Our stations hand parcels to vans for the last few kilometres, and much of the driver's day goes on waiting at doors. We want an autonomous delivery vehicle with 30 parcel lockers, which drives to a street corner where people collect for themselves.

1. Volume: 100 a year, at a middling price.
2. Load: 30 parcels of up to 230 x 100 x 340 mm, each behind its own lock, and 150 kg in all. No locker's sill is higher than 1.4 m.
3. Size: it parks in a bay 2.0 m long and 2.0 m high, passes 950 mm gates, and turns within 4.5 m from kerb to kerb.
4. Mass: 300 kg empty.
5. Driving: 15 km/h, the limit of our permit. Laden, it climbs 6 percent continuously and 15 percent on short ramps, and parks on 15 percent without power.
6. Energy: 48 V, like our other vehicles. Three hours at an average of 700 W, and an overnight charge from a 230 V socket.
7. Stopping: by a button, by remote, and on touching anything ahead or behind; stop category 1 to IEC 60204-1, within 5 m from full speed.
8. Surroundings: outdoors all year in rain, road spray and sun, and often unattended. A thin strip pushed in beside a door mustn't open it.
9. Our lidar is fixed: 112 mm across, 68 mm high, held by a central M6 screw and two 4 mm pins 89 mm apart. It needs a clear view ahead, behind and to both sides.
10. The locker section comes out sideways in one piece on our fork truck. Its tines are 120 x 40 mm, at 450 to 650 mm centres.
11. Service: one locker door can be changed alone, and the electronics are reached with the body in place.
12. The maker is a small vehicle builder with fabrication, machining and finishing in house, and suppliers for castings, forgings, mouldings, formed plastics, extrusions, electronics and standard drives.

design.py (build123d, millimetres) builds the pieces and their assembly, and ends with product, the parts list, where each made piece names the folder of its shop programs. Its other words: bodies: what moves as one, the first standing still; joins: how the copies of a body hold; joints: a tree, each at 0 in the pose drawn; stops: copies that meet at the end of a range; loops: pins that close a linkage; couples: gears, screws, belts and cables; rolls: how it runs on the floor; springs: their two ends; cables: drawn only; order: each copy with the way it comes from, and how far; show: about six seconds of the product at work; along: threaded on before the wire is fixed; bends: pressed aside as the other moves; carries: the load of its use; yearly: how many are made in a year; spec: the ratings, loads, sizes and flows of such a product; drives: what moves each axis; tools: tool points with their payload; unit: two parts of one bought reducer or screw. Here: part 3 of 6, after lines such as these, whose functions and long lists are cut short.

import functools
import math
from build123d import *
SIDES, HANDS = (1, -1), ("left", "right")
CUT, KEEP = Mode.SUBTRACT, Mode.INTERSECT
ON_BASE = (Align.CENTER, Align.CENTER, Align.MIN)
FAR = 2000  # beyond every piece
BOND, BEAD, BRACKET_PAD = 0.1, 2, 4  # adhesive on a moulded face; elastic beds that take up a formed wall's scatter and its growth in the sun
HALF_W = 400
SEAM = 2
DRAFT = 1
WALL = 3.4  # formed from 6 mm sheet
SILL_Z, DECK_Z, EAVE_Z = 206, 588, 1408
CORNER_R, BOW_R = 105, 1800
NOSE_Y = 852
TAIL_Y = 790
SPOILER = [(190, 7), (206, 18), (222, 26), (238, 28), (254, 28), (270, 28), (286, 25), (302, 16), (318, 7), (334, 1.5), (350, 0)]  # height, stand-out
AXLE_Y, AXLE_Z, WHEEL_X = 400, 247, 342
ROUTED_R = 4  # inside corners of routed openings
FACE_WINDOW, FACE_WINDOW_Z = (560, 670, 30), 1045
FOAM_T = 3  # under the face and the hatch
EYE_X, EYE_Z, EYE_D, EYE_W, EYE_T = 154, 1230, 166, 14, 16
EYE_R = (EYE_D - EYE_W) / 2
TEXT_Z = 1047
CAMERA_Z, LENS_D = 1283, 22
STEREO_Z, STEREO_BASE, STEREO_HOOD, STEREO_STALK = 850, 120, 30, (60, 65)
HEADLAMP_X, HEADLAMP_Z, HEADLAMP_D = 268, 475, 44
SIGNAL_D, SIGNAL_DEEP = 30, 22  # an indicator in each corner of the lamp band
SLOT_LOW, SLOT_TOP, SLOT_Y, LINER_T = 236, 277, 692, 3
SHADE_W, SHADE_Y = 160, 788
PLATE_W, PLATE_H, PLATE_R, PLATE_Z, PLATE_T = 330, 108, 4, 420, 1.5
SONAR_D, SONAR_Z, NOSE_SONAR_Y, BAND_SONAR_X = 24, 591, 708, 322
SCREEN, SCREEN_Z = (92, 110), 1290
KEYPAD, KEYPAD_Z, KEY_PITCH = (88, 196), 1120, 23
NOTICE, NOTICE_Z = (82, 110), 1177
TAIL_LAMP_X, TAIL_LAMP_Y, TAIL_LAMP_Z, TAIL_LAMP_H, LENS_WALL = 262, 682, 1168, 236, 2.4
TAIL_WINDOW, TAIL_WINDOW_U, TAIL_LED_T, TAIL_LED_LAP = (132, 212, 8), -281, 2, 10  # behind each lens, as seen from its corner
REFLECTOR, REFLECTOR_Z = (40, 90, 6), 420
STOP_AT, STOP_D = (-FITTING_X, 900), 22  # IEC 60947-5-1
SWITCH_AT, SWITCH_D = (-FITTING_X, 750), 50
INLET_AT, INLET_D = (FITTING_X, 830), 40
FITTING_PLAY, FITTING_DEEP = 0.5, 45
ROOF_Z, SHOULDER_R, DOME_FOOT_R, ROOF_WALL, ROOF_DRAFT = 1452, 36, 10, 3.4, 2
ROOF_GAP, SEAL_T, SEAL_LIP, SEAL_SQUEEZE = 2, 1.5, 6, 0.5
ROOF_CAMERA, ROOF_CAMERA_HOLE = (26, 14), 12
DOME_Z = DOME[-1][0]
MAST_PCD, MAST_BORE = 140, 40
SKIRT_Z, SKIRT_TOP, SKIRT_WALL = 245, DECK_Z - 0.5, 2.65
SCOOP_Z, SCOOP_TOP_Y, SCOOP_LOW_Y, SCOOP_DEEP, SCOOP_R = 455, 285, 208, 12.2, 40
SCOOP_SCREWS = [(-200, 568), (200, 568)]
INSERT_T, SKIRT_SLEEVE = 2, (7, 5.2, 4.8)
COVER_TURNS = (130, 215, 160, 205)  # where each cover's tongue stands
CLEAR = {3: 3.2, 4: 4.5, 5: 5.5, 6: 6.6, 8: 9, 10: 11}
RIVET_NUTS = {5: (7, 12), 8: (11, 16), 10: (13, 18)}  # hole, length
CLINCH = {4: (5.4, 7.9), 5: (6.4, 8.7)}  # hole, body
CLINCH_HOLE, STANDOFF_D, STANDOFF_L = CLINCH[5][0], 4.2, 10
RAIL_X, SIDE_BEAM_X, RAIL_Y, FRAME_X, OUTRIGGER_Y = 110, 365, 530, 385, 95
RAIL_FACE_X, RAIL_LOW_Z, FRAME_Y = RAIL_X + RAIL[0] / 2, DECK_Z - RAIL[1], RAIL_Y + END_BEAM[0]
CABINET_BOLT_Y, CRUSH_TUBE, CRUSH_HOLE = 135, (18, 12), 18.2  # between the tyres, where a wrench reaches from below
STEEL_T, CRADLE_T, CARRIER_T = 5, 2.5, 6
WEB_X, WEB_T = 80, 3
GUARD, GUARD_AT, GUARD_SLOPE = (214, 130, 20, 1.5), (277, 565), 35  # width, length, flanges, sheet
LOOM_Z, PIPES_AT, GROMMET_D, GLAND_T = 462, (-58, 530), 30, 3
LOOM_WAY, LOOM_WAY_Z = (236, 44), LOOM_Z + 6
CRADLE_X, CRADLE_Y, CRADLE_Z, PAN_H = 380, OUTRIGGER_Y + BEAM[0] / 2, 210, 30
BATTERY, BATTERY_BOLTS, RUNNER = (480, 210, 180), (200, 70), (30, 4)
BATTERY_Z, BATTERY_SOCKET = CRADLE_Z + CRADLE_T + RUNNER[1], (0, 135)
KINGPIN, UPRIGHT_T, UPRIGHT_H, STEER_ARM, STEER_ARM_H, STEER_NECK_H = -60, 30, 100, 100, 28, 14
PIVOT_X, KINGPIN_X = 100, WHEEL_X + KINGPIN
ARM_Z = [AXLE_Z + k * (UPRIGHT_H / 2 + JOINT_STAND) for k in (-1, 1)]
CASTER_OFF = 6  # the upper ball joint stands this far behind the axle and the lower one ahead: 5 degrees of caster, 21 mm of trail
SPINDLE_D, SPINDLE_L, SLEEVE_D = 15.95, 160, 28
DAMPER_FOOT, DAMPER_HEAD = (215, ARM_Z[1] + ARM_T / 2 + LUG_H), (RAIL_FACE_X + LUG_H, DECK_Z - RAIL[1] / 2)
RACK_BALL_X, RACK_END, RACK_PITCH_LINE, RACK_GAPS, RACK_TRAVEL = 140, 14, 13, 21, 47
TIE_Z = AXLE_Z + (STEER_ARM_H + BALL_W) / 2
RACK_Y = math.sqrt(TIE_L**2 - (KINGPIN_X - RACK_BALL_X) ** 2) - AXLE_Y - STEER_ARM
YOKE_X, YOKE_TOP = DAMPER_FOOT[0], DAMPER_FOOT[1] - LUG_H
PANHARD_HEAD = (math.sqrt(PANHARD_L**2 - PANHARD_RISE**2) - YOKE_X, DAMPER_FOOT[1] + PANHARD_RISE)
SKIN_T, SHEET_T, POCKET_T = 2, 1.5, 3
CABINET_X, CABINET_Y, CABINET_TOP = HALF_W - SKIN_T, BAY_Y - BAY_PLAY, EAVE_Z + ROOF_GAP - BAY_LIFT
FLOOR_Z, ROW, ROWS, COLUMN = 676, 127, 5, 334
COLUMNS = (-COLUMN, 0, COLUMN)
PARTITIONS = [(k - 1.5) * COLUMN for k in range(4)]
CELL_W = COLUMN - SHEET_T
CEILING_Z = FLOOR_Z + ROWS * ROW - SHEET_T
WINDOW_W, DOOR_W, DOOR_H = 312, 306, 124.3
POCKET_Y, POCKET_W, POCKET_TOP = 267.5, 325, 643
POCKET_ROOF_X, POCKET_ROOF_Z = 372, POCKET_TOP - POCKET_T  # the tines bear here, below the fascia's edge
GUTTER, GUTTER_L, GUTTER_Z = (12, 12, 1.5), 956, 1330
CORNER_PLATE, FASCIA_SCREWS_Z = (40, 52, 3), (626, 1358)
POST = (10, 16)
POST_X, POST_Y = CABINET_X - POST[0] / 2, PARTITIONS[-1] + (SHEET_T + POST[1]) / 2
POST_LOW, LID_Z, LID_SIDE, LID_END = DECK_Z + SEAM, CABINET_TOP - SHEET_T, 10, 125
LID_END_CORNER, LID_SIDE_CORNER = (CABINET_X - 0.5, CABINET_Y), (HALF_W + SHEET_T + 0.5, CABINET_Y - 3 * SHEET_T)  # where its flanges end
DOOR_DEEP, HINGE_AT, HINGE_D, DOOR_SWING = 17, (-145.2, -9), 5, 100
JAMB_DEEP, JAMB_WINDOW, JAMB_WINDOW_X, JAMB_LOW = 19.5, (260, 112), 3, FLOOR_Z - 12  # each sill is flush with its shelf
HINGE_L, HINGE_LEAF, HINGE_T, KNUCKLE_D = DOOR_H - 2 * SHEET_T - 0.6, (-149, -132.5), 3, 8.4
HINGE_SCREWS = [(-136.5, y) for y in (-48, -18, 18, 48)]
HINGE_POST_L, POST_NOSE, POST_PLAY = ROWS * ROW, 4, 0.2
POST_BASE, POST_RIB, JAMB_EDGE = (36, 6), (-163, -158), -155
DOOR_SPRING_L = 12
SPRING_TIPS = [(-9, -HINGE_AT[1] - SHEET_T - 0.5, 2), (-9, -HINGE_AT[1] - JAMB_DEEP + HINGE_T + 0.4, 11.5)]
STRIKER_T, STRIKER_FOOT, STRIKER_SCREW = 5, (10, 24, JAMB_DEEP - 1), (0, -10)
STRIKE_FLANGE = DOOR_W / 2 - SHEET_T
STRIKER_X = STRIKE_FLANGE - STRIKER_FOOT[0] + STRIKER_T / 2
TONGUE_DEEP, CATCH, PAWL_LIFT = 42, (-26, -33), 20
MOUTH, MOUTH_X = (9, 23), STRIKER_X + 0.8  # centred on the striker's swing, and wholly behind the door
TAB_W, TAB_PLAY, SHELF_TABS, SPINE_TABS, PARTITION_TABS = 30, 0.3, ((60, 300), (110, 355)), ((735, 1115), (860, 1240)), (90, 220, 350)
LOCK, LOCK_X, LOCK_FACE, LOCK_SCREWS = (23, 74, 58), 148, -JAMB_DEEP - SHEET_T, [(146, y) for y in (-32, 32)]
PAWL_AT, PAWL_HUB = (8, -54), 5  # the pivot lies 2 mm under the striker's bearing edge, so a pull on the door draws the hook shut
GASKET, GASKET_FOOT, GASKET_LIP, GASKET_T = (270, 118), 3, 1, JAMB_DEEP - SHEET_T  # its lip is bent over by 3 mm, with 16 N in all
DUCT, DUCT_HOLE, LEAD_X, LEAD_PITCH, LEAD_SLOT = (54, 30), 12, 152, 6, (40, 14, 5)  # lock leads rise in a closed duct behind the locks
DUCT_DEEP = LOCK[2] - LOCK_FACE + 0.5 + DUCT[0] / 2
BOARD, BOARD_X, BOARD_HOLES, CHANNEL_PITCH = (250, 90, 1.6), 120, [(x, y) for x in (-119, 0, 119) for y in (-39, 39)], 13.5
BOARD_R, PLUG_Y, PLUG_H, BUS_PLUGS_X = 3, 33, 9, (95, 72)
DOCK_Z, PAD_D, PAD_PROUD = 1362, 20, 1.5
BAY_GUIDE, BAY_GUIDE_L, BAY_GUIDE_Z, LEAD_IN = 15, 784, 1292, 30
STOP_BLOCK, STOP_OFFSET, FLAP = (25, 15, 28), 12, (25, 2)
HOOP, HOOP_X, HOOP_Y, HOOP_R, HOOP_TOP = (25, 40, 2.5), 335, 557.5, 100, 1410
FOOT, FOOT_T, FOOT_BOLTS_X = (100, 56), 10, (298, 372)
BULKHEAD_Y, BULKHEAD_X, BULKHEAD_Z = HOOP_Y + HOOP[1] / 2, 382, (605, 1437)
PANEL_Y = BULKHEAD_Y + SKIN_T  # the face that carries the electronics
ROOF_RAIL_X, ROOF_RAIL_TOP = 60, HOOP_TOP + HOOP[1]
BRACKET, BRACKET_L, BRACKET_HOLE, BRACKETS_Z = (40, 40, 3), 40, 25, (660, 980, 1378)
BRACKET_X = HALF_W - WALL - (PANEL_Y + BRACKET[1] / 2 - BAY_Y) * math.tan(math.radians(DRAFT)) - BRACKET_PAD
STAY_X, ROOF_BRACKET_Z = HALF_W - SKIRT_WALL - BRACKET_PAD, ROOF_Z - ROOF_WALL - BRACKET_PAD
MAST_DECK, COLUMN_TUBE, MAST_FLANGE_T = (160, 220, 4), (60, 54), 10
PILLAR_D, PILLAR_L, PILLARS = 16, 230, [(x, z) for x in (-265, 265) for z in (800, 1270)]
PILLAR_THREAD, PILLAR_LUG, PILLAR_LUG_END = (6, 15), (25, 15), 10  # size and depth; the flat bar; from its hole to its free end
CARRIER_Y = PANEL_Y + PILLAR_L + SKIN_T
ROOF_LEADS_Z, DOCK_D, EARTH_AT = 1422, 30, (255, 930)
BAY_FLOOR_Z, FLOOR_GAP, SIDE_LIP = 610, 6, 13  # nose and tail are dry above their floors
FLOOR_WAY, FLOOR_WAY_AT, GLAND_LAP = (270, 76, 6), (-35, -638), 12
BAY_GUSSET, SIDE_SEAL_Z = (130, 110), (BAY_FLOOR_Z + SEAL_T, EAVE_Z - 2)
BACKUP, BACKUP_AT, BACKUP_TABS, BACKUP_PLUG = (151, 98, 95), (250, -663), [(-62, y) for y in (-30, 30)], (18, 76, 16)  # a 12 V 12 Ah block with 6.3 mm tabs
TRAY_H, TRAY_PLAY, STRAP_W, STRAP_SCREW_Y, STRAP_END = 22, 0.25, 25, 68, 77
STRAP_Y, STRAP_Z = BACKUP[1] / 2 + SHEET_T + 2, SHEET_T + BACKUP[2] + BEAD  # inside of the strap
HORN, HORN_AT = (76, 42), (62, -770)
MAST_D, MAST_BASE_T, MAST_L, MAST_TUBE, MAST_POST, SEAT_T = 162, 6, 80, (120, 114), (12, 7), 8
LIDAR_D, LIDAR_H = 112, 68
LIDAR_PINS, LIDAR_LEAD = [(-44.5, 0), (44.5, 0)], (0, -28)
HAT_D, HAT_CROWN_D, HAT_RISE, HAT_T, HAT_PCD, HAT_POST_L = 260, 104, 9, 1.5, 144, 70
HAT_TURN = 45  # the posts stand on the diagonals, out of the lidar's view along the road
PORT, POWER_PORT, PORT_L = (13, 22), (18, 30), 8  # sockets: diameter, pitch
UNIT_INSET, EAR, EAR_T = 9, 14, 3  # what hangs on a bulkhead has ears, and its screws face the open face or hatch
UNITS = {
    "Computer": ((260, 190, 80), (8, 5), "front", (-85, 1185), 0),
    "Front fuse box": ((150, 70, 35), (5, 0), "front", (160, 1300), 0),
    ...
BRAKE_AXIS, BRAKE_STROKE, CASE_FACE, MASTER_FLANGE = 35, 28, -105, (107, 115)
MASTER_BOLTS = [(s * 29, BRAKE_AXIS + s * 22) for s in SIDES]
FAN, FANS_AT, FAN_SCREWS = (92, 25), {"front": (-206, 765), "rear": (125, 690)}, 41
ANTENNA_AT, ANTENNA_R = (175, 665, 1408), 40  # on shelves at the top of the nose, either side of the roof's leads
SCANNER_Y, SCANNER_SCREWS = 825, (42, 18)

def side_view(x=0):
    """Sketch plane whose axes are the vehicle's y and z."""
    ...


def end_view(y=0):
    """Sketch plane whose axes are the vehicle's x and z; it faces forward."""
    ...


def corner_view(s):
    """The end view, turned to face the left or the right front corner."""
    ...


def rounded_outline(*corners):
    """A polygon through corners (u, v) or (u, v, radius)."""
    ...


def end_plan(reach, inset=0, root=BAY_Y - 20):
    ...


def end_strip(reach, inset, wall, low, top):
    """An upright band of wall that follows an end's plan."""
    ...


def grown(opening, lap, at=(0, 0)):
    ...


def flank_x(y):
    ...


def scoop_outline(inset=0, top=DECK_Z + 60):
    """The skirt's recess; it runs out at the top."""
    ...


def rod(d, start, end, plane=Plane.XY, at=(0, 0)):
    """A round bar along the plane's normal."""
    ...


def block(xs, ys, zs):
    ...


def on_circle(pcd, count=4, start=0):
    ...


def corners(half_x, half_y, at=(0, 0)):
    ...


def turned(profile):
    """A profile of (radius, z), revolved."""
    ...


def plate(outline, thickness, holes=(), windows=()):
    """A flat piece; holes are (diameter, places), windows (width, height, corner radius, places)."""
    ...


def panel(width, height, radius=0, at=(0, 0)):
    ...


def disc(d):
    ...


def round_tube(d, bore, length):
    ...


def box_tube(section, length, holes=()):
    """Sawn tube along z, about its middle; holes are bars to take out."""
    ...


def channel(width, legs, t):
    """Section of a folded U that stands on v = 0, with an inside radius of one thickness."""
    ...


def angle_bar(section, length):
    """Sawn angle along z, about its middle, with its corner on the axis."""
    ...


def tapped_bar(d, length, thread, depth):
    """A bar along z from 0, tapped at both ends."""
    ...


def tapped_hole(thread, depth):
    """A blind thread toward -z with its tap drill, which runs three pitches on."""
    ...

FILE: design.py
def make_fascia():
    low, top = DECK_Z + SEAM, LID_Z - SHEET_T
    outline = panel(2 * CABINET_Y, top - low, 3, (0, (top + low) / 2))
    nose = POST_NOSE + POST_PLAY
    windows = [(WINDOW_W + nose, HINGE_POST_L + 2.5, 1.5, [(y - nose / 2, row_z(ROWS // 2)) for y in COLUMNS]),
               (POCKET_W, 2 * (POCKET_TOP - low), 4, [(s * POCKET_Y, low) for s in SIDES])]
    return plate(outline, SKIN_T, [(CLEAR[8], [(s * POST_Y, z) for s in SIDES for z in FASCIA_SCREWS_Z])], windows)


def make_corner_plate():
    width, height, thickness = CORNER_PLATE
    return plate(panel(width, height, 4, (CABINET_Y - POST_Y - width / 2, 0)), thickness, [(CLEAR[8], [(0, 0)])])


def both_sides(places):
    """Places on the left side of the plan, and the same on the right as its customer sees them."""
    return [(s * x, s * y) for s in SIDES for x, y in places]


def hinge_places():
    return both_sides([(HALF_W + HINGE_AT[1], y + HINGE_AT[0]) for y in COLUMNS])


def deck_plate(half_x, thickness, holes=(), windows=()):
    """Floor or ceiling, with slots for the partitions' tabs."""
    slots = (TAB_W + TAB_PLAY, SKIN_T, 0, [(s * x, y) for s in SIDES for x in PARTITION_TABS for y in PARTITIONS])
    return plate(panel(2 * half_x, 2 * POST_Y + POST[1]), thickness, holes, [slots, *windows])


def make_cabinet_floor():
    """It ends behind the jambs, so that rain drains off in front of them, and is notched for the hinge posts."""
    width, thickness = POST_BASE
    posts = both_sides([(HALF_W + LOCK_FACE, y + (width - CELL_W) / 2) for y in COLUMNS])
    return deck_plate(HALF_W + LOCK_FACE, SKIN_T, windows=[(2 * (thickness + POST_PLAY), width + 2 * POST_PLAY, 0, posts)])


def standoff_places():
    return both_sides([(BOARD_X + y, -x) for x, y in BOARD_HOLES])


def lead_places():
    return both_sides([(HALF_W - DUCT_DEEP, y + LEAD_X) for y in COLUMNS])


def make_cabinet_ceiling():
    """Notched for the corner posts; the top row's hinge pins go in through it."""
    notches = (2 * POST[0] + 0.4, 2 * POST[1], 0, corners(CABINET_X, POST_Y + POST[1] / 2 - 0.2))
    return deck_plate(CABINET_X, SHEET_T, [(STANDOFF_D, standoff_places()), (9, hinge_places())], [notches, (*LEAD_SLOT, lead_places())])


def make_lead_grommet():
    length, width, radius = LEAD_SLOT
    with BuildPart() as grommet:
        for z, grow in ((-SHEET_T, 2), (0, 0), (SHEET_T, 2)):
            extrude(Pos(0, 0, z) * panel(length + 2 * grow, width + 2 * grow, radius + grow), SHEET_T)
        extrude(panel(length - 10, width - 9, 2), 10, both=True, mode=CUT)
    return grommet.part


def row_z(row):
    return FLOOR_Z + row * ROW + JAMB_WINDOW[1] / 2


def make_partition():
    # The slots that stay empty in the two outer ones are welded shut
    height, middle = CEILING_Z - FLOOR_Z, (CEILING_Z + FLOOR_Z) / 2
    with BuildSketch() as outline:
        add(panel(2 * CABINET_X, height, at=(0, middle)))
        with Locations(*[(s * x, middle) for s in SIDES for x in PARTITION_TABS]):
            Rectangle(TAB_W, height + 2 * SHEET_T)
    long, wide = TAB_W + TAB_PLAY, SHEET_T + TAB_PLAY
    shelves = [(s * x, FLOOR_Z + k * ROW - SHEET_T + wide / 2) for s in SIDES for tabs in SHELF_TABS for x in tabs for k in range(1, ROWS)]
    return plate(outline.sketch, SHEET_T, windows=[(long, wide, 0, shelves), (wide, long, 0, [(0, z) for tabs in SPINE_TABS for z in tabs])])


def tabbed(low, high, tabs):
    """A sheet as wide as a cell, with tabs that alternate with its neighbour's."""
    with BuildSketch() as outline:
        add(panel(CELL_W, high - low, at=(0, (low + high) / 2)))
        with Locations(*[(-s * CELL_W / 2, v) for s, places in zip(SIDES, tabs) for v in places]):
            Rectangle(2 * SHEET_T, TAB_W)
    return outline.sketch


def make_spine():
    return plate(tabbed(FLOOR_Z, CEILING_Z, SPINE_TABS), SHEET_T)


def make_shelf():
    """x runs toward the lock, y outward; notched for the lock duct and the hinge post."""
    front = HALF_W + LOCK_FACE
    notches = [(2 * (DUCT[1] + TAB_PLAY), DUCT[0] + 2 * TAB_PLAY, 2 * SHEET_T, [(CELL_W / 2, HALF_W - DUCT_DEEP)]),
               (2 * (POST_BASE[0] + POST_PLAY), 2 * POST_BASE[1], 0, [(-CELL_W / 2, front)])]
    return plate(tabbed(SHEET_T, front, SHELF_TABS), SHEET_T, windows=notches)


def make_lock_duct():
    """Its open side is welded to a partition. Each lead enters from the back of its lock, which covers the hole; x is the height."""
    with BuildPart() as duct:
        extrude(side_view(FLOOR_Z) * channel(*DUCT, SHEET_T), CEILING_Z - FLOOR_Z)
        add([rod(DUCT_HOLE, 0, -FAR, Plane.XZ, (row_z(row), DUCT[1] + LEAD_X - CELL_W / 2)) for row in range(ROWS)], mode=CUT)
    return duct.part


def hinge_post_points():
    """Section of a hinge post, in a door's x and z; the face of its nose lies flat on the open door."""
    swing, wall, (back, front) = math.radians(DOOR_SWING), -CELL_W / 2, POST_RIB
    stop = [(HINGE_AT[0] + (HINGE_AT[1] + (z - HINGE_AT[1]) * math.cos(swing)) / math.sin(swing), z) for z in (-SKIN_T, 0)]
    toe, under, heel = wall + POST_BASE[0], LOCK_FACE - POST_BASE[1], -WINDOW_W / 2 - POST_NOSE
    return [(wall, under), (toe, under), (toe, LOCK_FACE), (front, LOCK_FACE), (front, -SKIN_T - 3), *stop,
            (heel, 0), (heel, -SKIN_T), (back, -SKIN_T), (back, LOCK_FACE), (wall, LOCK_FACE)]


def make_hinge_post():
    """An extrusion that takes both the hinges' screws and the push of an open door, and hands the moment to the shelves."""
    with BuildPart() as post:
        extrude(end_view(row_z(ROWS // 2)) * rounded_outline(*hinge_post_points()), HINGE_POST_L / 2, both=True)
        add([rod(4, LOCK_FACE - POST_BASE[1], LOCK_FACE, at=p) for p in in_each_row(HINGE_SCREWS)], mode=CUT)
    return post.part


def in_each_row(places):
    return [(x, row_z(row) + y) for row in range(ROWS) for x, y in places]


def make_jamb():
    """A column's doors seal on it, and this one sheet places their hinges and locks; each striker's slot is closed from behind by its lock."""
    half, post_top = CELL_W / 2, row_z(ROWS // 2) + HINGE_POST_L / 2 + POST_PLAY
    outline = rounded_outline((JAMB_EDGE, JAMB_LOW), (half, JAMB_LOW), (half, CEILING_Z), (-half, CEILING_Z), (-half, post_top), (JAMB_EDGE, post_top))
    return plate(outline, SHEET_T, [(CLEAR[4], in_each_row(HINGE_SCREWS + LOCK_SCREWS))],
                 [(*JAMB_WINDOW, 2, in_each_row([(JAMB_WINDOW_X, 0)])), (*MOUTH, 1, in_each_row([(MOUTH_X, 0)]))])


def make_fork_pocket():
    with BuildPart() as pocket:
        extrude(Plane.YZ * channel(POCKET_W + 2 * POCKET_T, FLOOR_Z - SKIN_T - DECK_Z, POCKET_T), CABINET_X, both=True)
        add([block((s * (HALF_W + LOCK_FACE - 1), s * FAR), (-FAR, FAR), (JAMB_LOW - DECK_Z - 2, FAR)) for s in SIDES], mode=CUT)
        with Locations(*[(s * SIDE_BEAM_X, CABINET_BOLT_Y - POCKET_Y) for s in SIDES]):
            Hole(RIVET_NUTS[10][0] / 2)
    return pocket.part


def make_pocket_roof():
    """Welded between a pocket's walls; its ends are folded up to the floor, and carry the cabinet on the tine."""
    with BuildPart() as roof:
        extrude(Plane.XZ * channel(2 * POCKET_ROOF_X, FLOOR_Z - SKIN_T - POCKET_ROOF_Z, POCKET_T), POCKET_W / 2, both=True)
        with Locations(*corners(POCKET_ROOF_X - 30, POCKET_W / 2 - 20)):  # drains
            Hole(3)
    return roof.part


def make_corner_post():
    with BuildPart() as post:
        Box(*POST, LID_Z - POST_LOW, align=ON_BASE)
        add([rod(8, -POST[0], POST[0], Plane.YZ, (0, z - POST_LOW)) for z in FASCIA_SCREWS_Z], mode=CUT)
        add(Pos(0, 0, LID_Z - POST_LOW) * tapped_hole(5, 12), mode=CUT)
    return post.part


def make_cabinet_lid():
    """Drawn upside down; it laps over both fascias and both ends, and sheds rain outside them."""
    (end_x, end_y), (side_x, side_y) = LID_END_CORNER, LID_SIDE_CORNER
    with BuildPart() as lid:
        extrude(Plane.YZ * channel(2 * end_y, LID_END, SHEET_T), end_x, both=True)
        extrude(Plane.XZ * channel(2 * side_x, LID_SIDE, SHEET_T), side_y, both=True)
        with Locations(*corners(POST_X, POST_Y)):
            Hole(CLEAR[5] / 2)
        add(rod(PAD_D + 0.4, 0, FAR, Plane.XZ, (0, CABINET_TOP - DOCK_Z)), mode=CUT)
    return lid.part


def make_bay_guide():
    """Its sloping ends meet the cabinet's lid before the shells do, and centre it; its long side is welded to a hoop."""
    tip, half = BAY_GUIDE_L / 2, BAY_GUIDE / 2
    heel = tip - BAY_GUIDE / math.tan(math.radians(LEAD_IN))
    with BuildPart() as guide:
        extrude(rounded_outline((-tip, half), (-heel, -half), (heel, -half), (tip, half)), half, both=True)
    return guide.part


def make_stop_block():
    """Two on the cabinet meet the hoops' left pair when it is home; the right pair stands further out, so a cabinet turned round doesn't go home."""
    with BuildPart() as stop:
        Box(*STOP_BLOCK, align=(Align.CENTER, Align.MIN, Align.MIN))
    return stop.part


def make_gutter():
    return angle_bar(GUTTER, GUTTER_L)


def make_door():
    """Its face is z = 0; x runs from the hinge to the lock, y up."""
    t, edge = SHEET_T, DOOR_W / 2
    fold, side = edge - 2 * t, DOOR_H / 2 - 2 * t - 1.5
    with BuildPart() as strike:
        extrude(Plane.XZ * rounded_outline((fold - 2, 0), (edge, 0, 2 * t), (edge, -DOOR_DEEP), (edge - t, -DOOR_DEEP), (edge - t, -t, t), (fold - 2, -t)), side, both=True)
        fillet(strike.edges().filter_by(Axis.X).group_by(Axis.Z)[0], 2)
    with BuildPart() as door:
        extrude(Plane((-edge, 0, 0), (0, -1, 0), (1, 0, 0)) * channel(DOOR_H, DOOR_DEEP, t), edge + fold - 1.5)
        extrude(Plane.XZ * rounded_outline((-edge, 0), (-edge, -DOOR_DEEP, 7.5), (fold - 1.5, -DOOR_DEEP, 2), (fold - 1.5, 0)), DOOR_H, both=True, mode=KEEP)
        add(strike.part)
        add([rod(HINGE_D + 0.3, -DOOR_H, DOOR_H, Plane.XZ, HINGE_AT), rod(CLEAR[4], 0, edge, Plane.YZ, STRIKER_SCREW)], mode=CUT)
    return door.part


def make_striker():
    """Its foot stands on the door's skin, so that one screw holds it square, and shuts the lock's mouth against a strip in the door's gap."""
    _, height, deep = STRIKER_FOOT
    outline = rounded_outline((10, -deep), (10, CATCH[0]), (3, CATCH[0]), (3, CATCH[1]), (10, CATCH[1]), (10, CATCH[1] - 1), (2, -TONGUE_DEEP),
                              (-10, -TONGUE_DEEP, 3), (-10, -deep))
    with BuildPart() as striker:
        add(block((STRIKER_X - STRIKER_T / 2, STRIKE_FLANGE), (-height / 2, height / 2), (-deep, -SHEET_T)))
        chamfer(striker.edges().group_by(Axis.Z)[-1].sort_by(Axis.X)[-1], SHEET_T)
        extrude(side_view(STRIKER_X) * outline, STRIKER_T / 2, both=True)
        add(rod(4, 0, FAR, Plane.YZ, STRIKER_SCREW), mode=CUT)
    return striker.part


def make_hinge():
    """It stands between the door's flanges and holds its spring captive; with the door open, its screws free both."""
    x, z = HINGE_AT
    with BuildPart() as hinge:
        add(block(HINGE_LEAF, (-HINGE_L / 2, HINGE_L / 2), (-JAMB_DEEP, HINGE_T - JAMB_DEEP)))
        for ends in ((s * (DOOR_SPRING_L / 2 + 0.5), s * HINGE_L / 2) for s in SIDES):
            add([rod(KNUCKLE_D, *ends, Plane.XZ, HINGE_AT), block((x - HINGE_T / 2, x + HINGE_T / 2), ends, (-JAMB_DEEP, z))])
        add([rod(HINGE_D, -HINGE_L, HINGE_L, Plane.XZ, HINGE_AT), *[rod(CLEAR[4], -JAMB_DEEP, 0, at=p) for p in HINGE_SCREWS]], mode=CUT)
    return hinge.part


def make_hinge_pin():
    r, length = HINGE_D / 2, ROW - 1.5
    return turned([(0, -length), (r - 0.7, -length), (r, 1 - length), (r, 0), (4, 0), (4, 0.8), (0, 0.8)])


def make_door_spring():
    """About the hinge pin, which is z here; wound up 130 degrees, it presses the door outward (+y) off the hinge's leaf."""
    wire, coil, height = 1, 3.6, DOOR_SPRING_L
    ends = zip([(0, coil, SPRING_TIPS[0][2]), (0, -coil, SPRING_TIPS[1][2])], SPRING_TIPS)
    with BuildPart() as spring:
        add(round_tube(2 * coil + wire + 0.2, 2 * coil - wire - 0.2, height + 0.2))
        for start, end in ends:
            leg = Vector(end) - Vector(start)
            add(rod(wire, 0, leg.length, Plane(Vector(start) + Vector(0, 0, 0.1), z_dir=leg)))
    return spring.part


def make_door_gasket():
    # Its lip is drawn straight, as high as the shut door leaves it
    with BuildPart() as gasket:
        extrude(panel(*GASKET), GASKET_T)
        for wall, height in ((GASKET_FOOT, GASKET_T), (GASKET_LIP, GASKET_T - 2)):
            extrude(panel(GASKET[0] - 2 * wall, GASKET[1] - 2 * wall), height, mode=CUT)
    return gasket.part


def make_lock_case():
    """The pawl's slot is no wider than the striker, which hides it."""
    mouth, slot = ((x - width / 2, x + width / 2) for x, width in ((MOUTH_X, MOUTH[0]), (STRIKER_X, STRIKER_T + 0.4)))
    up, deep = PAWL_AT
    with BuildPart() as case:
        extrude(side_view(LOCK_X) * panel(*LOCK[1:], 1.5, (0, LOCK_FACE - LOCK[2] / 2)), LOCK[0] / 2, both=True)
        add(block(mouth, (-MOUTH[1] / 2, MOUTH[1] / 2), (LOCK_FACE, -TONGUE_DEEP - 3)), mode=CUT)
        add(block(slot, (up - PAWL_HUB - 0.1, 27), (LOCK_FACE - 2, deep - PAWL_HUB - 2)), mode=CUT)  # the pawl's spring rests it on this floor
        add(rod(4, *slot, Plane.YZ, PAWL_AT))
        add([rod(4, LOCK_FACE - 9, LOCK_FACE, at=p) for p in LOCK_SCREWS], mode=CUT)
    return case.part


def make_lock_pawl():
    (up, deep), r, nose, hook = PAWL_AT, PAWL_HUB, CATCH[0] - 1.5, CATCH[1] + 0.3
    outline = rounded_outline((up - r, deep - r, r - 0.2), (up + r, deep - r, r), (17, deep + 8), (17, nose, 2), (10, nose), (4.5, hook + 1.5), (4.5, hook),
                              (11, hook), (11, -TONGUE_DEEP), (up - r, deep + r))
    with BuildPart() as pawl:
        extrude(side_view(STRIKER_X) * outline, STRIKER_T / 2, both=True)
        add(rod(4.1, 0, FAR, Plane.YZ, PAWL_AT), mode=CUT)
    return pawl.part


def channel_x(k):
    """Where the lock board's plug k, of 0 to 15, stands along its edge."""
    return (k - 7.5) * CHANNEL_PITCH + math.copysign(5, k - 7.5)


def make_lock_board():
    return plate(panel(*BOARD[:2], BOARD_R), BOARD[2], [(CLEAR[3], BOARD_HOLES)])

def make_hoop():
    low, top = DECK_Z + FOOT_T, HOOP_TOP - HOOP[0] / 2
    width, height, wall = HOOP
    with BuildPart() as hoop:
        with BuildLine(Plane.XZ):
            FilletPolyline((-HOOP_X, low), (-HOOP_X, top), (HOOP_X, top), (HOOP_X, low), radius=HOOP_R)
        with BuildSketch(Plane((-HOOP_X, 0, low))):
            RectangleRounded(width, height, 1.5 * wall)
            RectangleRounded(width - 2 * wall, height - 2 * wall, wall / 2, mode=CUT)
        sweep()
    return hoop.part


def make_hoop_foot():
    return plate(panel(*FOOT, 5, (0, FRAME_Y - FOOT[1] / 2 - HOOP_Y)), FOOT_T, [(CLEAR[8] + 1, [(x - HOOP_X, 0) for x in FOOT_BOLTS_X]), (10, [(0, 0)])])


def unit_screws(name, place=(0, 0)):
    """Where a unit's screws stand: in its back on the display carrier, in its ears on a bulkhead."""
    (width, height, _), _, sheet, *_ = UNITS[name]
    if sheet == "face":
        return corners(width / 2 - UNIT_INSET, height / 2 - UNIT_INSET, place)
    return corners((width - EAR) / 2, (height + EAR) / 2, place)


def screws_on(sheet):
    places = [p for name, (_, _, carrier, place, _) in UNITS.items() if carrier == sheet for p in unit_screws(name, place)]
    if sheet == "face":
        return places + [(s * EYE_X, EYE_Z + k * EYE_R) for s in SIDES for k in SIDES] + [(s * 14, CAMERA_Z) for s in SIDES]
    return places


def fan_screws(sheet):
    return corners(FAN_SCREWS, FAN_SCREWS, FANS_AT[sheet])


def nuts_on(sheet):
    return screws_on(sheet) + fan_screws(sheet)


def bracket_screws():
    roof = ROOF_BRACKET_Z - BRACKET_HOLE
    return [(s * (BRACKET_X - BRACKET_HOLE), z) for s in SIDES for z in BRACKETS_Z] + [(s * HOOP_X, roof) for s in SIDES]


def bulkhead(sheet, holes=(), windows=()):
    (low, top), (fan_x, fan_z) = BULKHEAD_Z, FANS_AT[sheet]
    outline = panel(2 * BULKHEAD_X, top - low, 12, (0, (low + top) / 2))
    return plate(outline, SKIN_T, [(CLEAR[6], bracket_screws()), (CLINCH[4][0], nuts_on(sheet)), *holes],
                 [(64, 6, 2.5, [(fan_x, fan_z + 10 * k) for k in range(-3, 4)]), *windows])


def make_front_bulkhead():
    return bulkhead("front", [(CLEAR[PILLAR_THREAD[0]], PILLARS), (DOCK_D + 0.4, [(0, DOCK_Z)])], [(60, 18, 8, [(0, ROOF_LEADS_Z)])])


def make_grommet():
    r = GROMMET_D / 2
    half = [(r, 0), (r + 2, 0), (r + 2, -3, 2), (r - 6, -3, 2)]
    return turned(half + [(x, CRADLE_T - z, *rest) for x, z, *rest in reversed(half)])


def make_rear_bulkhead():
    return bulkhead("rear", [(5, [EARTH_AT])])


def bay_floor(reach, holes):
    """Shuts the electronics off from road and tyres; every lead passes through its gland."""
    return plate(end_plan(reach, WALL + FLOOR_GAP, PANEL_Y), SKIN_T, holes, [(*FLOOR_WAY, [FLOOR_WAY_AT])])


def make_nose_floor():
    return bay_floor(NOSE_Y, [(CLEAR[6], [HORN_AT])])


def make_tail_floor():
    return bay_floor(TAIL_Y, [(CLINCH_HOLE, [(BACKUP_AT[0], BACKUP_AT[1] + s * STRAP_SCREW_Y) for s in SIDES])])


def make_bay_gusset():
    length, height = BAY_GUSSET
    return plate(rounded_outline((5, 0), (length, 0), (length, 8), (8, height), (0, height), (0, 5)), SKIN_T)


def floor_seal(reach):
    """An edge seal round a floor, on which the shell closes as it slides home."""
    # Its hollow bulb is drawn solid, as the shell leaves it
    with BuildPart() as seal:
        add(end_strip(reach, WALL - SEAL_SQUEEZE, SEAL_SQUEEZE + FLOOR_GAP + SEAL_LIP, -SEAL_T, SKIN_T + SEAL_T))
        extrude(end_plan(reach, WALL + FLOOR_GAP), SKIN_T, dir=(0, 0, 1), mode=CUT)
        split(bisect_by=end_view(SIDE_LIP - BULKHEAD_Y))
    return seal.part


def make_nose_floor_seal():
    return floor_seal(NOSE_Y)


def make_tail_floor_seal():
    return floor_seal(TAIL_Y)


def make_side_seal():
    """A lip from a bulkhead's edge to the shell; z is the height, about its middle."""
    foot, tip, t = BULKHEAD_X - 9, flank_x(BULKHEAD_Y - SIDE_LIP) - WALL + SEAL_SQUEEZE, FLAP[1]
    front = [(foot, -BULKHEAD_Y), (BULKHEAD_X + t, -BULKHEAD_Y), (tip, SIDE_LIP - t - BULKHEAD_Y)]
    with BuildPart() as seal:
        extrude(rounded_outline(*front, *[(x, y + t) for x, y in reversed(front)]), (SIDE_SEAL_Z[1] - SIDE_SEAL_Z[0]) / 2, both=True)
    return seal.part


def make_backup_tray():
    """Its corners are open, so its sides spring round the battery."""
    length, width = (size + 2 * (TRAY_PLAY + SHEET_T) for size in BACKUP[:2])
    with BuildPart() as tray:
        extrude(Plane.YZ * channel(width, TRAY_H, SHEET_T), length / 2 - 3 * SHEET_T, both=True)
        extrude(Plane.XZ * channel(length, TRAY_H, SHEET_T), width / 2 - 3 * SHEET_T, both=True)
    return tray.part


def make_backup_strap():
    """Its feet are screwed down hard, and it holds the battery in its tray through a foam pad."""
    t = SKIN_T
    under = [(STRAP_END, 0), (STRAP_Y, 0, 2 * t), (STRAP_Y, STRAP_Z, t)]
    over = [(STRAP_Y + t, STRAP_Z + t, 2 * t), (STRAP_Y + t, t, t), (STRAP_END, t)]
    with BuildPart() as strap:
        extrude(Plane.YZ * rounded_outline(*over, *under, *[(-y, *rest) for y, *rest in reversed(over + under)]), STRAP_W / 2, both=True)
        with GridLocations(0, 2 * STRAP_SCREW_Y, 1, 2):
            Hole(CLEAR[6] / 2)
    return strap.part


def make_strap_pad():
    return plate(panel(STRAP_W - 2, BACKUP[1] - 8), FOAM_T)


def backup_tabs():
    return [block((x - 3.15, x + 3.15), (y - 0.4, y + 0.4), (BACKUP[2], BACKUP[2] + 7)) for x, y in BACKUP_TABS]


def make_backup_battery():
    with BuildPart() as battery:
        extrude(panel(*BACKUP[:2], 4), BACKUP[2])
        fillet(battery.edges().group_by(Axis.Z)[0], 2)
        add(backup_tabs())
    return battery.part


def make_backup_plug():
    with BuildPart() as body:
        extrude(Pos(BACKUP_TABS[0][0], 0, BACKUP[2]) * panel(*BACKUP_PLUG[:2], 3), BACKUP_PLUG[2])
        add(backup_tabs(), mode=CUT)
    return body.part


def make_earth_lug():
    with BuildPart() as lug:
        add(plate(panel(20, 10, 4.5, (5, 0)), 1, [(5.3, [(0, 0)])]))
        add(block((10, 20), (-3, 3), (0, 6)))
    return lug.part


def gland(view, outline):
    """A rubber sheet that grips the cables which cross a sketch plane within its outline."""
    # Each hole is slit to the edge with a knife, so that a cable goes in with its plugs on
    holes = []
    for cable in cables():
        points = [view.to_local_coords(Vector(point)) for _, point, _ in cable["through"]]
        holes += [(cable["d"] + 0.2, [(a.X, a.Y)]) for a, b in zip(points, points[1:]) if a.Z * b.Z < 0 and outline.is_inside((a.X, a.Y))]
    return plate(outline, GLAND_T, holes)


def make_nose_gland():
    return gland(Plane(lifted(BAY_FLOOR_Z)), grown(FLOOR_WAY, GLAND_LAP, FLOOR_WAY_AT))


def make_tail_gland():
    return gland(Plane(TURNED * lifted(BAY_FLOOR_Z)), grown(FLOOR_WAY, GLAND_LAP, FLOOR_WAY_AT))


def make_front_gland():
    return gland(end_view(-CRADLE_Y - CRADLE_T), panel(LOOM_WAY[0], LOOM_WAY[1] + 24, 6, (0, LOOM_WAY_Z)))


def make_rear_gland():
    return gland(end_view(CRADLE_Y + CRADLE_T), panel(LOOM_WAY[0], LOOM_WAY[1] + 24, 6, (0, LOOM_WAY_Z)))


def make_subframe_gland():
    return gland(end_view(-AXLE_Y - SPINDLE_L / 2), panel(2 * WEB_X + 24, 80, 6, (0, LOOM_Z + 18)))


def make_roof_gland():
    return gland(end_view(-PANEL_Y), panel(84, 30, 6, (0, ROOF_LEADS_Z)))


def make_loom_hanger():
    half = [(128, LOOM_Z - 20, 10), (128, LOOM_Z + 15, 10), (80, RAIL_LOW_Z - 8, 10), (80, DECK_Z - 8, 6)]
    return gland(end_view(RAIL_Y), rounded_outline(*half, *[(-x, z, r) for x, z, r in reversed(half)]).face())


def make_roof_rail():
    return box_tube(HOOP, 2 * BULKHEAD_Y)


def make_mast_deck():
    return plate(panel(*MAST_DECK[:2], 10), MAST_DECK[2], [(COLUMN_TUBE[1] - 4, [(0, 0)])])


def column_length():
    return DOME_Z - ROOF_WALL - MAST_FLANGE_T - ROOF_RAIL_TOP - MAST_DECK[2]


def make_mast_column():
    return round_tube(*COLUMN_TUBE, column_length())


def mast_ring(thickness, screw_d):
    return plate(disc(MAST_D), thickness, [(MAST_BORE, [(0, 0)]), (screw_d, on_circle(MAST_PCD))])


def make_mast_flange():
    return mast_ring(MAST_FLANGE_T, 6)


def make_mast_base():
    # Base, tube, seat, lidar and the bolts' heads are bedded on sealant, which is left out
    return mast_ring(MAST_BASE_T, MAST_POST[1])


def make_mast_tube():
    return round_tube(*MAST_TUBE, MAST_L)


def make_mast_post():
    return round_tube(*MAST_POST, MAST_L)


def make_lidar_seat():
    return plate(disc(MAST_D), SEAT_T, [(MAST_POST[1], [(0, 0), *on_circle(MAST_PCD)]), (4, on_circle(HAT_PCD, start=HAT_TURN) + LIDAR_PINS), (20, [LIDAR_LEAD])])


def make_lidar():
    r = LIDAR_D / 2
    with BuildPart() as lidar:
        add(turned([(0, 0), (r, 0), (r, 16), (r - 2, 17), (r - 2, 52), (r, 53), (r, LIDAR_H, 4), (0, LIDAR_H)]))
        add([rod(6, 0, 10), *[rod(4.1, 0, 6, at=p) for p in LIDAR_PINS]], mode=CUT)
    return lidar.part


def make_dowel(d=4, length=12):
    r, lead = d / 2, 0.1 * d
    return turned([(0, 0), (r - lead, 0), (r, lead), (r, length - lead), (r - lead, length), (0, length)])


def make_hat_post():
    with BuildPart() as post:
        with BuildSketch():
            RegularPolygon(3.5, 6, major_radius=False)
        extrude(amount=HAT_POST_L)
        add(rod(4, -7, 0))
        add(rod(4, HAT_POST_L - 9, HAT_POST_L), mode=CUT)
    return post.part


def hat_underside():
    """From the crown outward, with the hat upside down."""
    return [(0, 0), (HAT_CROWN_D / 2, 0), (HAT_CROWN_D / 2 + HAT_RISE, HAT_RISE), (HAT_D / 2, HAT_RISE)]


def make_lidar_hat():
    under, shift = hat_underside(), HAT_T * math.tan(math.radians(22.5))
    with BuildPart() as hat:
        add(turned(under + [(r + shift * (0 < r < HAT_D / 2), z - HAT_T) for r, z in reversed(under)]))
        with Locations(*on_circle(HAT_PCD, start=HAT_TURN)):
            Hole(CLEAR[4] / 2)
    return hat.part


def make_antenna_shelf():
    """Welded to the front bulkhead where the hoop backs it; y runs to the rear."""
    r, root = ANTENNA_R, ANTENNA_AT[1] - PANEL_Y
    return plate(rounded_outline((-r, -r, 15), (r, -r, 15), (r, root), (-r, root)), SKIN_T, [(CLEAR[6], [(0, 0)])])


def make_antenna():
    return turned([(3, 0), (40, 0), (40, 22, 14), (0, 22), (0, 14), (3, 14)])


def make_shell_bracket():
    with BuildPart() as bracket:
        add(angle_bar(BRACKET, BRACKET_L))
        add(rod(CLINCH_HOLE, -5, 5, Plane.XZ, (BRACKET_HOLE, 0)), mode=CUT)
    return bracket.part


def make_bracket_pad():
    with BuildPart() as pad:
        add(block((-BRACKET_PAD, 0), (0, BRACKET[1]), (-BRACKET_L / 2, BRACKET_L / 2)))
    return pad.part


def make_display_pillar():
    return tapped_bar(PILLAR_D, PILLAR_L, *PILLAR_THREAD)


def make_pillar_lug():
    """Welded to the hoop behind the bulkhead, it takes the moment of a display pillar off the sheet."""
    reach = HOOP_X - HOOP[0] / 2 - PILLARS[-1][0]
    with BuildPart() as lug:
        with BuildSketch(Plane.YZ.offset(-PILLAR_LUG_END)):
            Rectangle(*PILLAR_LUG, align=(Align.CENTER, Align.MIN))
        extrude(amount=PILLAR_LUG_END + reach)
        Hole(CLEAR[PILLAR_THREAD[0]] / 2)
    return lug.part


def make_display_carrier():
    """It comes out through the face's frame with its displays, and lays bare every unit on the front bulkhead."""
    leads = [(14, [(0, z) for z in (CAMERA_Z, TEXT_Z, STEREO_Z)]), (10, [(s * (EYE_X - EYE_R), EYE_Z) for s in SIDES])]
    return plate(grown(FACE_WINDOW, -3, (0, FACE_WINDOW_Z)), SKIN_T, [(CLEAR[PILLAR_THREAD[0]], PILLARS), (CLEAR[4], screws_on("face")), *leads])


def port_size(name):
    return POWER_PORT if name in ("Power box", "Traction controller") else PORT


def port_place(name, number):
    """Where a socket stands on its unit's wall, and the way it faces; those of the lower edge count first."""
    (_, height, depth), (lower, upper), *_ = UNITS[name]
    way, k, count = (-1, number, lower) if number < lower else (1, number - lower, upper)
    return Vector((k - (count - 1) / 2) * port_size(name)[1], way * height / 2, min(depth - 7.5, 40)), Vector(0, way, 0)


def make_unit(name, corner=4):
    """A bought box with keyed sockets, fins if it runs warm, and ears or four tapped holes in its back."""
    (width, height, depth), sockets, sheet, *_ = UNITS[name]
    d = port_size(name)[0]
    with BuildPart() as unit:
        extrude(panel(width, height, corner), depth)
        if name in ("Computer", "Traction controller", "Charger", "Converter"):
            with Locations((0, 0, depth)), GridLocations(16, 0, width // 16 - 1, 1):
                Box(10, height, 20, mode=CUT)
        for root, way in (port_place(name, k) for k in range(sum(sockets))):
            add(rod(d, 0, PORT_L, Plane(root, z_dir=way)))
        if sheet == "face":
            add(rod(d, -PORT_L, 0))
            add([rod(4, 0, 9, at=p) for p in unit_screws(name)], mode=CUT)
        else:
            add(plate(panel(width, height + 2 * EAR, corner), EAR_T, [(CLEAR[4], unit_screws(name))]))
    return unit.part


def to_pane(x):
    """From the display carrier to half a millimetre short of the face."""
    return NOSE_Y - BOW_R + math.sqrt((BOW_R - WALL) ** 2 - x**2) - CARRIER_Y - 0.5


def make_stereo_camera():
    """Hoods reach from its lenses to the pane, and keep out the display's light."""
    _, height, depth = UNITS["Stereo camera"][0]
    with BuildPart() as camera:
        add(make_unit("Stereo camera", 16))
        extrude(panel(*STEREO_STALK, at=(0, (height + STEREO_STALK[1]) / 2)), depth - 6)
        with Locations((0, 0, depth)), GridLocations(STEREO_BASE, 0, 2, 1):
            add(round_tube(STEREO_HOOD, LENS_D, to_pane((STEREO_BASE + STEREO_HOOD) / 2) - depth))
    return camera.part


def brake_bar(d, start, end):
    return rod(d, start, end, Plane.YZ, (0, BRAKE_AXIS))


def make_brake_cylinder_case():
    with BuildPart() as case:
        add(make_unit("Brake cylinder case"))
        add([rod(6, CASE_FACE, CASE_FACE + 15, Plane.YZ, p) for p in MASTER_BOLTS], mode=CUT)
        add([brake_bar(16.1, CASE_FACE, 0), block((-20 - BRAKE_STROKE - 1, 1), (-15.05, 15.05), (BRAKE_AXIS - 15.05, BRAKE_AXIS + 15.05))], mode=CUT)
    return case.part


def make_brake_plunger():
    with BuildPart() as plunger:
        add([block((-20, 0), (-15, 15), (BRAKE_AXIS - 15, BRAKE_AXIS + 15)), brake_bar(16, -135, -10), brake_bar(8, -147, -135)])
    return plunger.part


def make_master_cylinder():
    with BuildPart() as body:
        add(make_unit("Master cylinder"))
        extrude(Plane.XZ.offset(-25) * panel(90, 40, 10, (0, 30)), -40)  # reservoir
        add(rod(32, -73, -65, Plane.XZ, (0, 30)))
        add(brake_bar(34, 75, MASTER_FLANGE[0]))
        add(side_view(MASTER_FLANGE[0]) * plate(panel(70, 62, 6, (0, BRAKE_AXIS)), MASTER_FLANGE[1] - MASTER_FLANGE[0], [(CLEAR[6], MASTER_BOLTS)]))
        add(brake_bar(19.1, -BRAKE_STROKE - 12, MASTER_FLANGE[1]), mode=CUT)
    return body.part


def make_master_piston():
    with BuildPart() as piston:
        add(brake_bar(19, -10, 85))
        add(brake_bar(8, 70, 85), mode=CUT)
    return piston.part


def make_battery():
    length, width, height = BATTERY
    with BuildPart() as battery:
        extrude(panel(length, width, 8), height)
        add([block((s * length / 2, s * (length / 2 + 25)), (-50, 50), (60, 72)) for s in SIDES])  # handles
        add([block((s * length / 2, s * (length / 2 + 17)), (-42, 42), (60, 72)) for s in SIDES], mode=CUT)
        add(rod(26, length / 2, length / 2 + PORT_L, Plane.YZ, BATTERY_SOCKET))
        add([rod(8, 0, 16, at=p) for p in corners(*BATTERY_BOLTS)], mode=CUT)
    return battery.part


def make_fan():
    # The filter mat under its guard is left out
    size, depth = FAN
    with BuildPart() as fan:
        add(plate(panel(size, size, 5), depth, [(size - 6, [(0, 0)]), (CLEAR[4], corners(FAN_SCREWS, FAN_SCREWS))]))
        add(rod(36, 0, depth))
        with PolarLocations(size / 3, 7), Locations(Pos(0, 0, depth / 2) * Rot(40, 0, 0)):
            Box(28, 20, 1.5)
        with BuildSketch(Plane.XY.offset(depth)):  # finger guard
            for radius in range(42, 6, -8):
                Circle(radius)
                Circle(radius - 1.6, mode=CUT)
            with PolarLocations(0, 2, angular_range=180):
                Rectangle(size, 3)
        extrude(amount=2)
    return fan.part


def make_eye_lamp():
    with BuildPart() as lamp:
        add(round_tube(EYE_D, EYE_D - 2 * EYE_W, EYE_T))
        add([rod(4, 0, 9, at=(0, s * EYE_R)) for s in SIDES], mode=CUT)
    return lamp.part


def make_front_camera():
    with BuildPart() as camera:
        extrude(panel(40, 32, 3), 24)
        add(rod(LENS_D, 24, to_pane(LENS_D / 2)))
        add([rod(4, 0, 9, at=(s * 14, 0)) for s in SIDES], mode=CUT)
    return camera.part


def rolled(width, height, thickness, radius, corner):
    """A sheet rolled about y to an outside radius; its apex is the origin, and z points outward."""
    with BuildPart() as sheet:
        with BuildSketch(Plane.XZ), Locations((0, -radius)):
            Circle(radius)
            Circle(radius - thickness, mode=CUT)
        extrude(amount=height, both=True)
        extrude(panel(width, height, corner), 50, both=True, mode=KEEP)
    return sheet.part


def make_number_plate():
    return rolled(PLATE_W, PLATE_H, PLATE_T, BOW_R + PLATE_T + BOND, PLATE_R)


def make_notice_plate():
    return plate(panel(*NOTICE, 4), PLATE_T)


def make_skirt_insert():
    return plate(scoop_outline(SCOOP_DEEP + 1, SKIRT_TOP), INSERT_T, [(SKIRT_SLEEVE[0] + 0.4, SCOOP_SCREWS)])


def slot_outline():
    """Floor and roof of the scanner slot, inside the spoiler."""
    return end_plan(NOSE_Y + max(out for _, out in SPOILER) - 1.5, WALL + BOND, SLOT_Y - LINER_T)


def make_slot_floor():
    return plate(slot_outline(), LINER_T, [(CLEAR[4], corners(*SCANNER_SCREWS, (0, -SCANNER_Y)))], [(64, 64, 6, [(0, -SCANNER_Y)])])


def make_slot_roof():
    return plate(slot_outline(), LINER_T)


def make_slot_back():
    return plate(panel(2 * round(flank_x(SLOT_Y) - WALL - 1), SLOT_TOP - SLOT_LOW), LINER_T)


def make_scanner_shade():
    """Swallows the beam behind the scanner."""
    return plate(panel(SHADE_W, SLOT_TOP - SLOT_LOW), LINER_T)


def make_scanner():
    """z = 0 is the underside of the slot's floor."""
    with BuildPart() as scanner:
        add(Pos(0, 0, -8) * plate(panel(98, 62, 6), 8, [(4, corners(*SCANNER_SCREWS))]))
        extrude(panel(62, 62, 6), -26)
        add(turned([(0, 0), (31, 0), (31, 10), (28, 41, 4), (0, 41)]))
    return scanner.part


def panel_fitting(d, deep, rim, proud):
    """A round fitting that goes into its hole from outside, which is +z."""
    return turned([(0, -deep), (d / 2, -deep), (d / 2, 0), *([(d / 2 + rim, 0)] if rim else []), (d / 2 + rim, proud, min(proud, 3) * 0.7), (0, proud)])


def make_sonar():
    return panel_fitting(SONAR_D - 0.2, 18, 0, 3)


def make_headlamp():
    return panel_fitting(HEADLAMP_D - 0.2, 35, 0, 5)


def make_tail_lamp():
    """A pliant sheet of LEDs, bonded over the window from inside: it lights the lens to the rear and round to the flank."""
    with BuildPart() as lamp:
        add(end_strip(TAIL_Y, WALL + BOND, TAIL_LED_T, -TAIL_LAMP_H, TAIL_LAMP_H))
        extrude(corner_view(1) * grown(TAIL_WINDOW, TAIL_LED_LAP, (TAIL_WINDOW_U, 0)), FAR, mode=KEEP)
    return lamp.part


def make_signal_lamp():
    return panel_fitting(SIGNAL_D - 0.2, SIGNAL_DEEP, 0, 4)


def make_reflector():
    return plate(panel(*REFLECTOR), 5)


def make_horn():
    """Its back is z = 0; it sounds through the nose's open underside."""
    r, depth = HORN[0] / 2, HORN[1]
    return turned([(3, 0), (r, 0, 3), (r, depth), (r - 3, depth), (10, depth - 18), (0, depth - 18), (0, 14), (3, 14)])


def make_panel_nut(d):
    with BuildPart() as nut:
        with BuildSketch():
            RegularPolygon(d / 2 + 4, 8, major_radius=False)
            Circle(d / 2, mode=CUT)
        extrude(amount=6)
    return nut.part


def make_rear_camera():
    return panel_fitting(LENS_D - 0.2, 30, 3, 4)


def make_roof_camera():
    d, height = ROOF_CAMERA
    stem = ROOF_CAMERA_HOLE / 2 - 0.1
    return turned([(0, -10), (stem, -10), (stem, BOND), (d / 2, BOND), (d / 2 - 1, height - 3, 4), (6, height - 3), (5, height, 2), (0, height)])


def make_charge_inlet():
    return panel_fitting(INLET_D, FITTING_DEEP, 5, 14)


def make_master_switch():
    """A quarter turn of its grip, from outside and without tools, parts both batteries from the vehicle."""
    with BuildPart() as switch:
        add(panel_fitting(SWITCH_D, FITTING_DEEP, 4, 8))
        extrude(panel(12, SWITCH_D - 4, 5), 26)
        fillet(switch.edges().group_by(Axis.Z)[-1], 2)
    return switch.part


def make_docking_pad():
    return panel_fitting(PAD_D, 18, 3, PAD_PROUD)


def make_docking_plug():
    """Its sprung head rides onto the pad as the cabinet slides in."""
    r, reach = DOCK_D / 2, BULKHEAD_Y - CABINET_Y - PAD_PROUD
    return turned([(0, -12), (r, -12), (r, 0), (r + 3, 0), (r + 3, reach - 14), (r, reach - 14), (r, reach - 3), (r - 6, reach), (0, reach)])


def make_stop_button():
    return turned([(0, -FITTING_DEEP), (STOP_D / 2, -FITTING_DEEP), (STOP_D / 2, 0), (15, 0), (15, 10), (9, 10), (9, 16), (20, 16), (20, 28, 7), (0, 28)])


def terminal(size):
    with BuildPart() as body:
        extrude(panel(*size, 6), 2.5)
        extrude(panel(size[0] - 13, size[1] - 13, ROUTED_R), -12)
    return body.part


def make_screen():
    with BuildPart() as screen:
        add(terminal(SCREEN))
        extrude(Pos(0, 6, 1) * panel(66, 68, 1), 2, mode=CUT)
        add(rod(7, 1, 3, at=(0, 47)), mode=CUT)  # face camera
    return screen.part


def make_screen_glass():
    return plate(panel(66, 68, 1), 1)


def make_keypad():
    with BuildPart() as keypad:
        add(terminal(KEYPAD))
        with BuildSketch(), Locations((0, 30)), GridLocations(KEY_PITCH, KEY_PITCH, 3, 4):
            RectangleRounded(17, 15, 2)
        extrude(amount=4.5)
        extrude(Pos(0, -60, 1) * panel(50, 36, 4), 2, mode=CUT)  # waybill scanner
    return keypad.part


# Places
LEFT, RIGHT, AHEAD, BEHIND, UP, DOWN = (1, 0, 0), (-1, 0, 0), (0, -1, 0), (0, 1, 0), (0, 0, 1), (0, 0, -1)
TURNED, FLIPPED, LENGTHWISE, ACROSS, ALONG_X = Rot(0, 0, 180), Rot(180, 0, 0), Rot(90, 0, 0), Location(Plane.YZ), Rot(0, 90, 0)
BOTH = (Location(), TURNED)  # nose and tail, or left and right


def facing(point, way, x_dir=None):
    return Location(Plane(origin=point, x_dir=x_dir, z_dir=way))


def lifted(z):
    return Pos(0, 0, z)


def aimed(start, end, axis):
    """An eye at start with its bore along axis and its shank toward end."""
    return facing(start, axis, Vector(end) - Vector(start))


def on_flank(s, y, z):
    out = Vector(s, -math.tan(math.radians(DRAFT)), 0)
    return facing((s * flank_x(y), -y, z), out, Vector(UP).cross(out))


def through_bow(reach, x, z, sunk=0):
    return facing((x, BOW_R - reach - math.sqrt(BOW_R**2 - x**2) + sunk, z), AHEAD, (math.copysign(1, x), 0, 0))


def at(place, x=0, y=0, z=0):
    return [round(v, 3) for v in (place * Pos(x, y, z)).position]


CRADLE_WALLS = [Location(end_view(y)) for y in (-CRADLE_Y, CRADLE_Y + CRADLE_T)]
MUDGUARDS = [end * Pos(s * GUARD_AT[0], -FRAME_Y, GUARD_AT[1]) * Rot(GUARD_SLOPE, 0, 0) * facing((0, 0, 0), DOWN, AHEAD) for end in BOTH for s in SIDES]
WHEELS = [facing((s * WHEEL_X, y, AXLE_Z), (s, 0, 0), BEHIND) for y in (-AXLE_Y, AXLE_Y) for s in SIDES]
FRONT_WHEELS, REAR_WHEELS = WHEELS[:2], WHEELS[2:]
COVERS = [wheel * Rot(0, 0, turn) for wheel, turn in zip(WHEELS, COVER_TURNS)]
ARMS = [Pos(s * PIVOT_X, -AXLE_Y, z) * side for s, side in zip(SIDES, BOTH) for z in ARM_Z]
ARM_ENDS = [arm * Rot(k * 90, 0, 0) for arm in ARMS for k in SIDES]
ARM_PLATES = [Pos(0, math.copysign(CASTER_OFF, arm.position.Z - AXLE_Z), 0) * arm for arm in ARMS]
TIES = [((s * RACK_BALL_X, RACK_Y, TIE_Z), (s * KINGPIN_X, -AXLE_Y - STEER_ARM, TIE_Z)) for s in SIDES]
PANHARD = ((PANHARD_HEAD[0], AXLE_Y, PANHARD_HEAD[1]), (-YOKE_X, AXLE_Y, DAMPER_FOOT[1]))
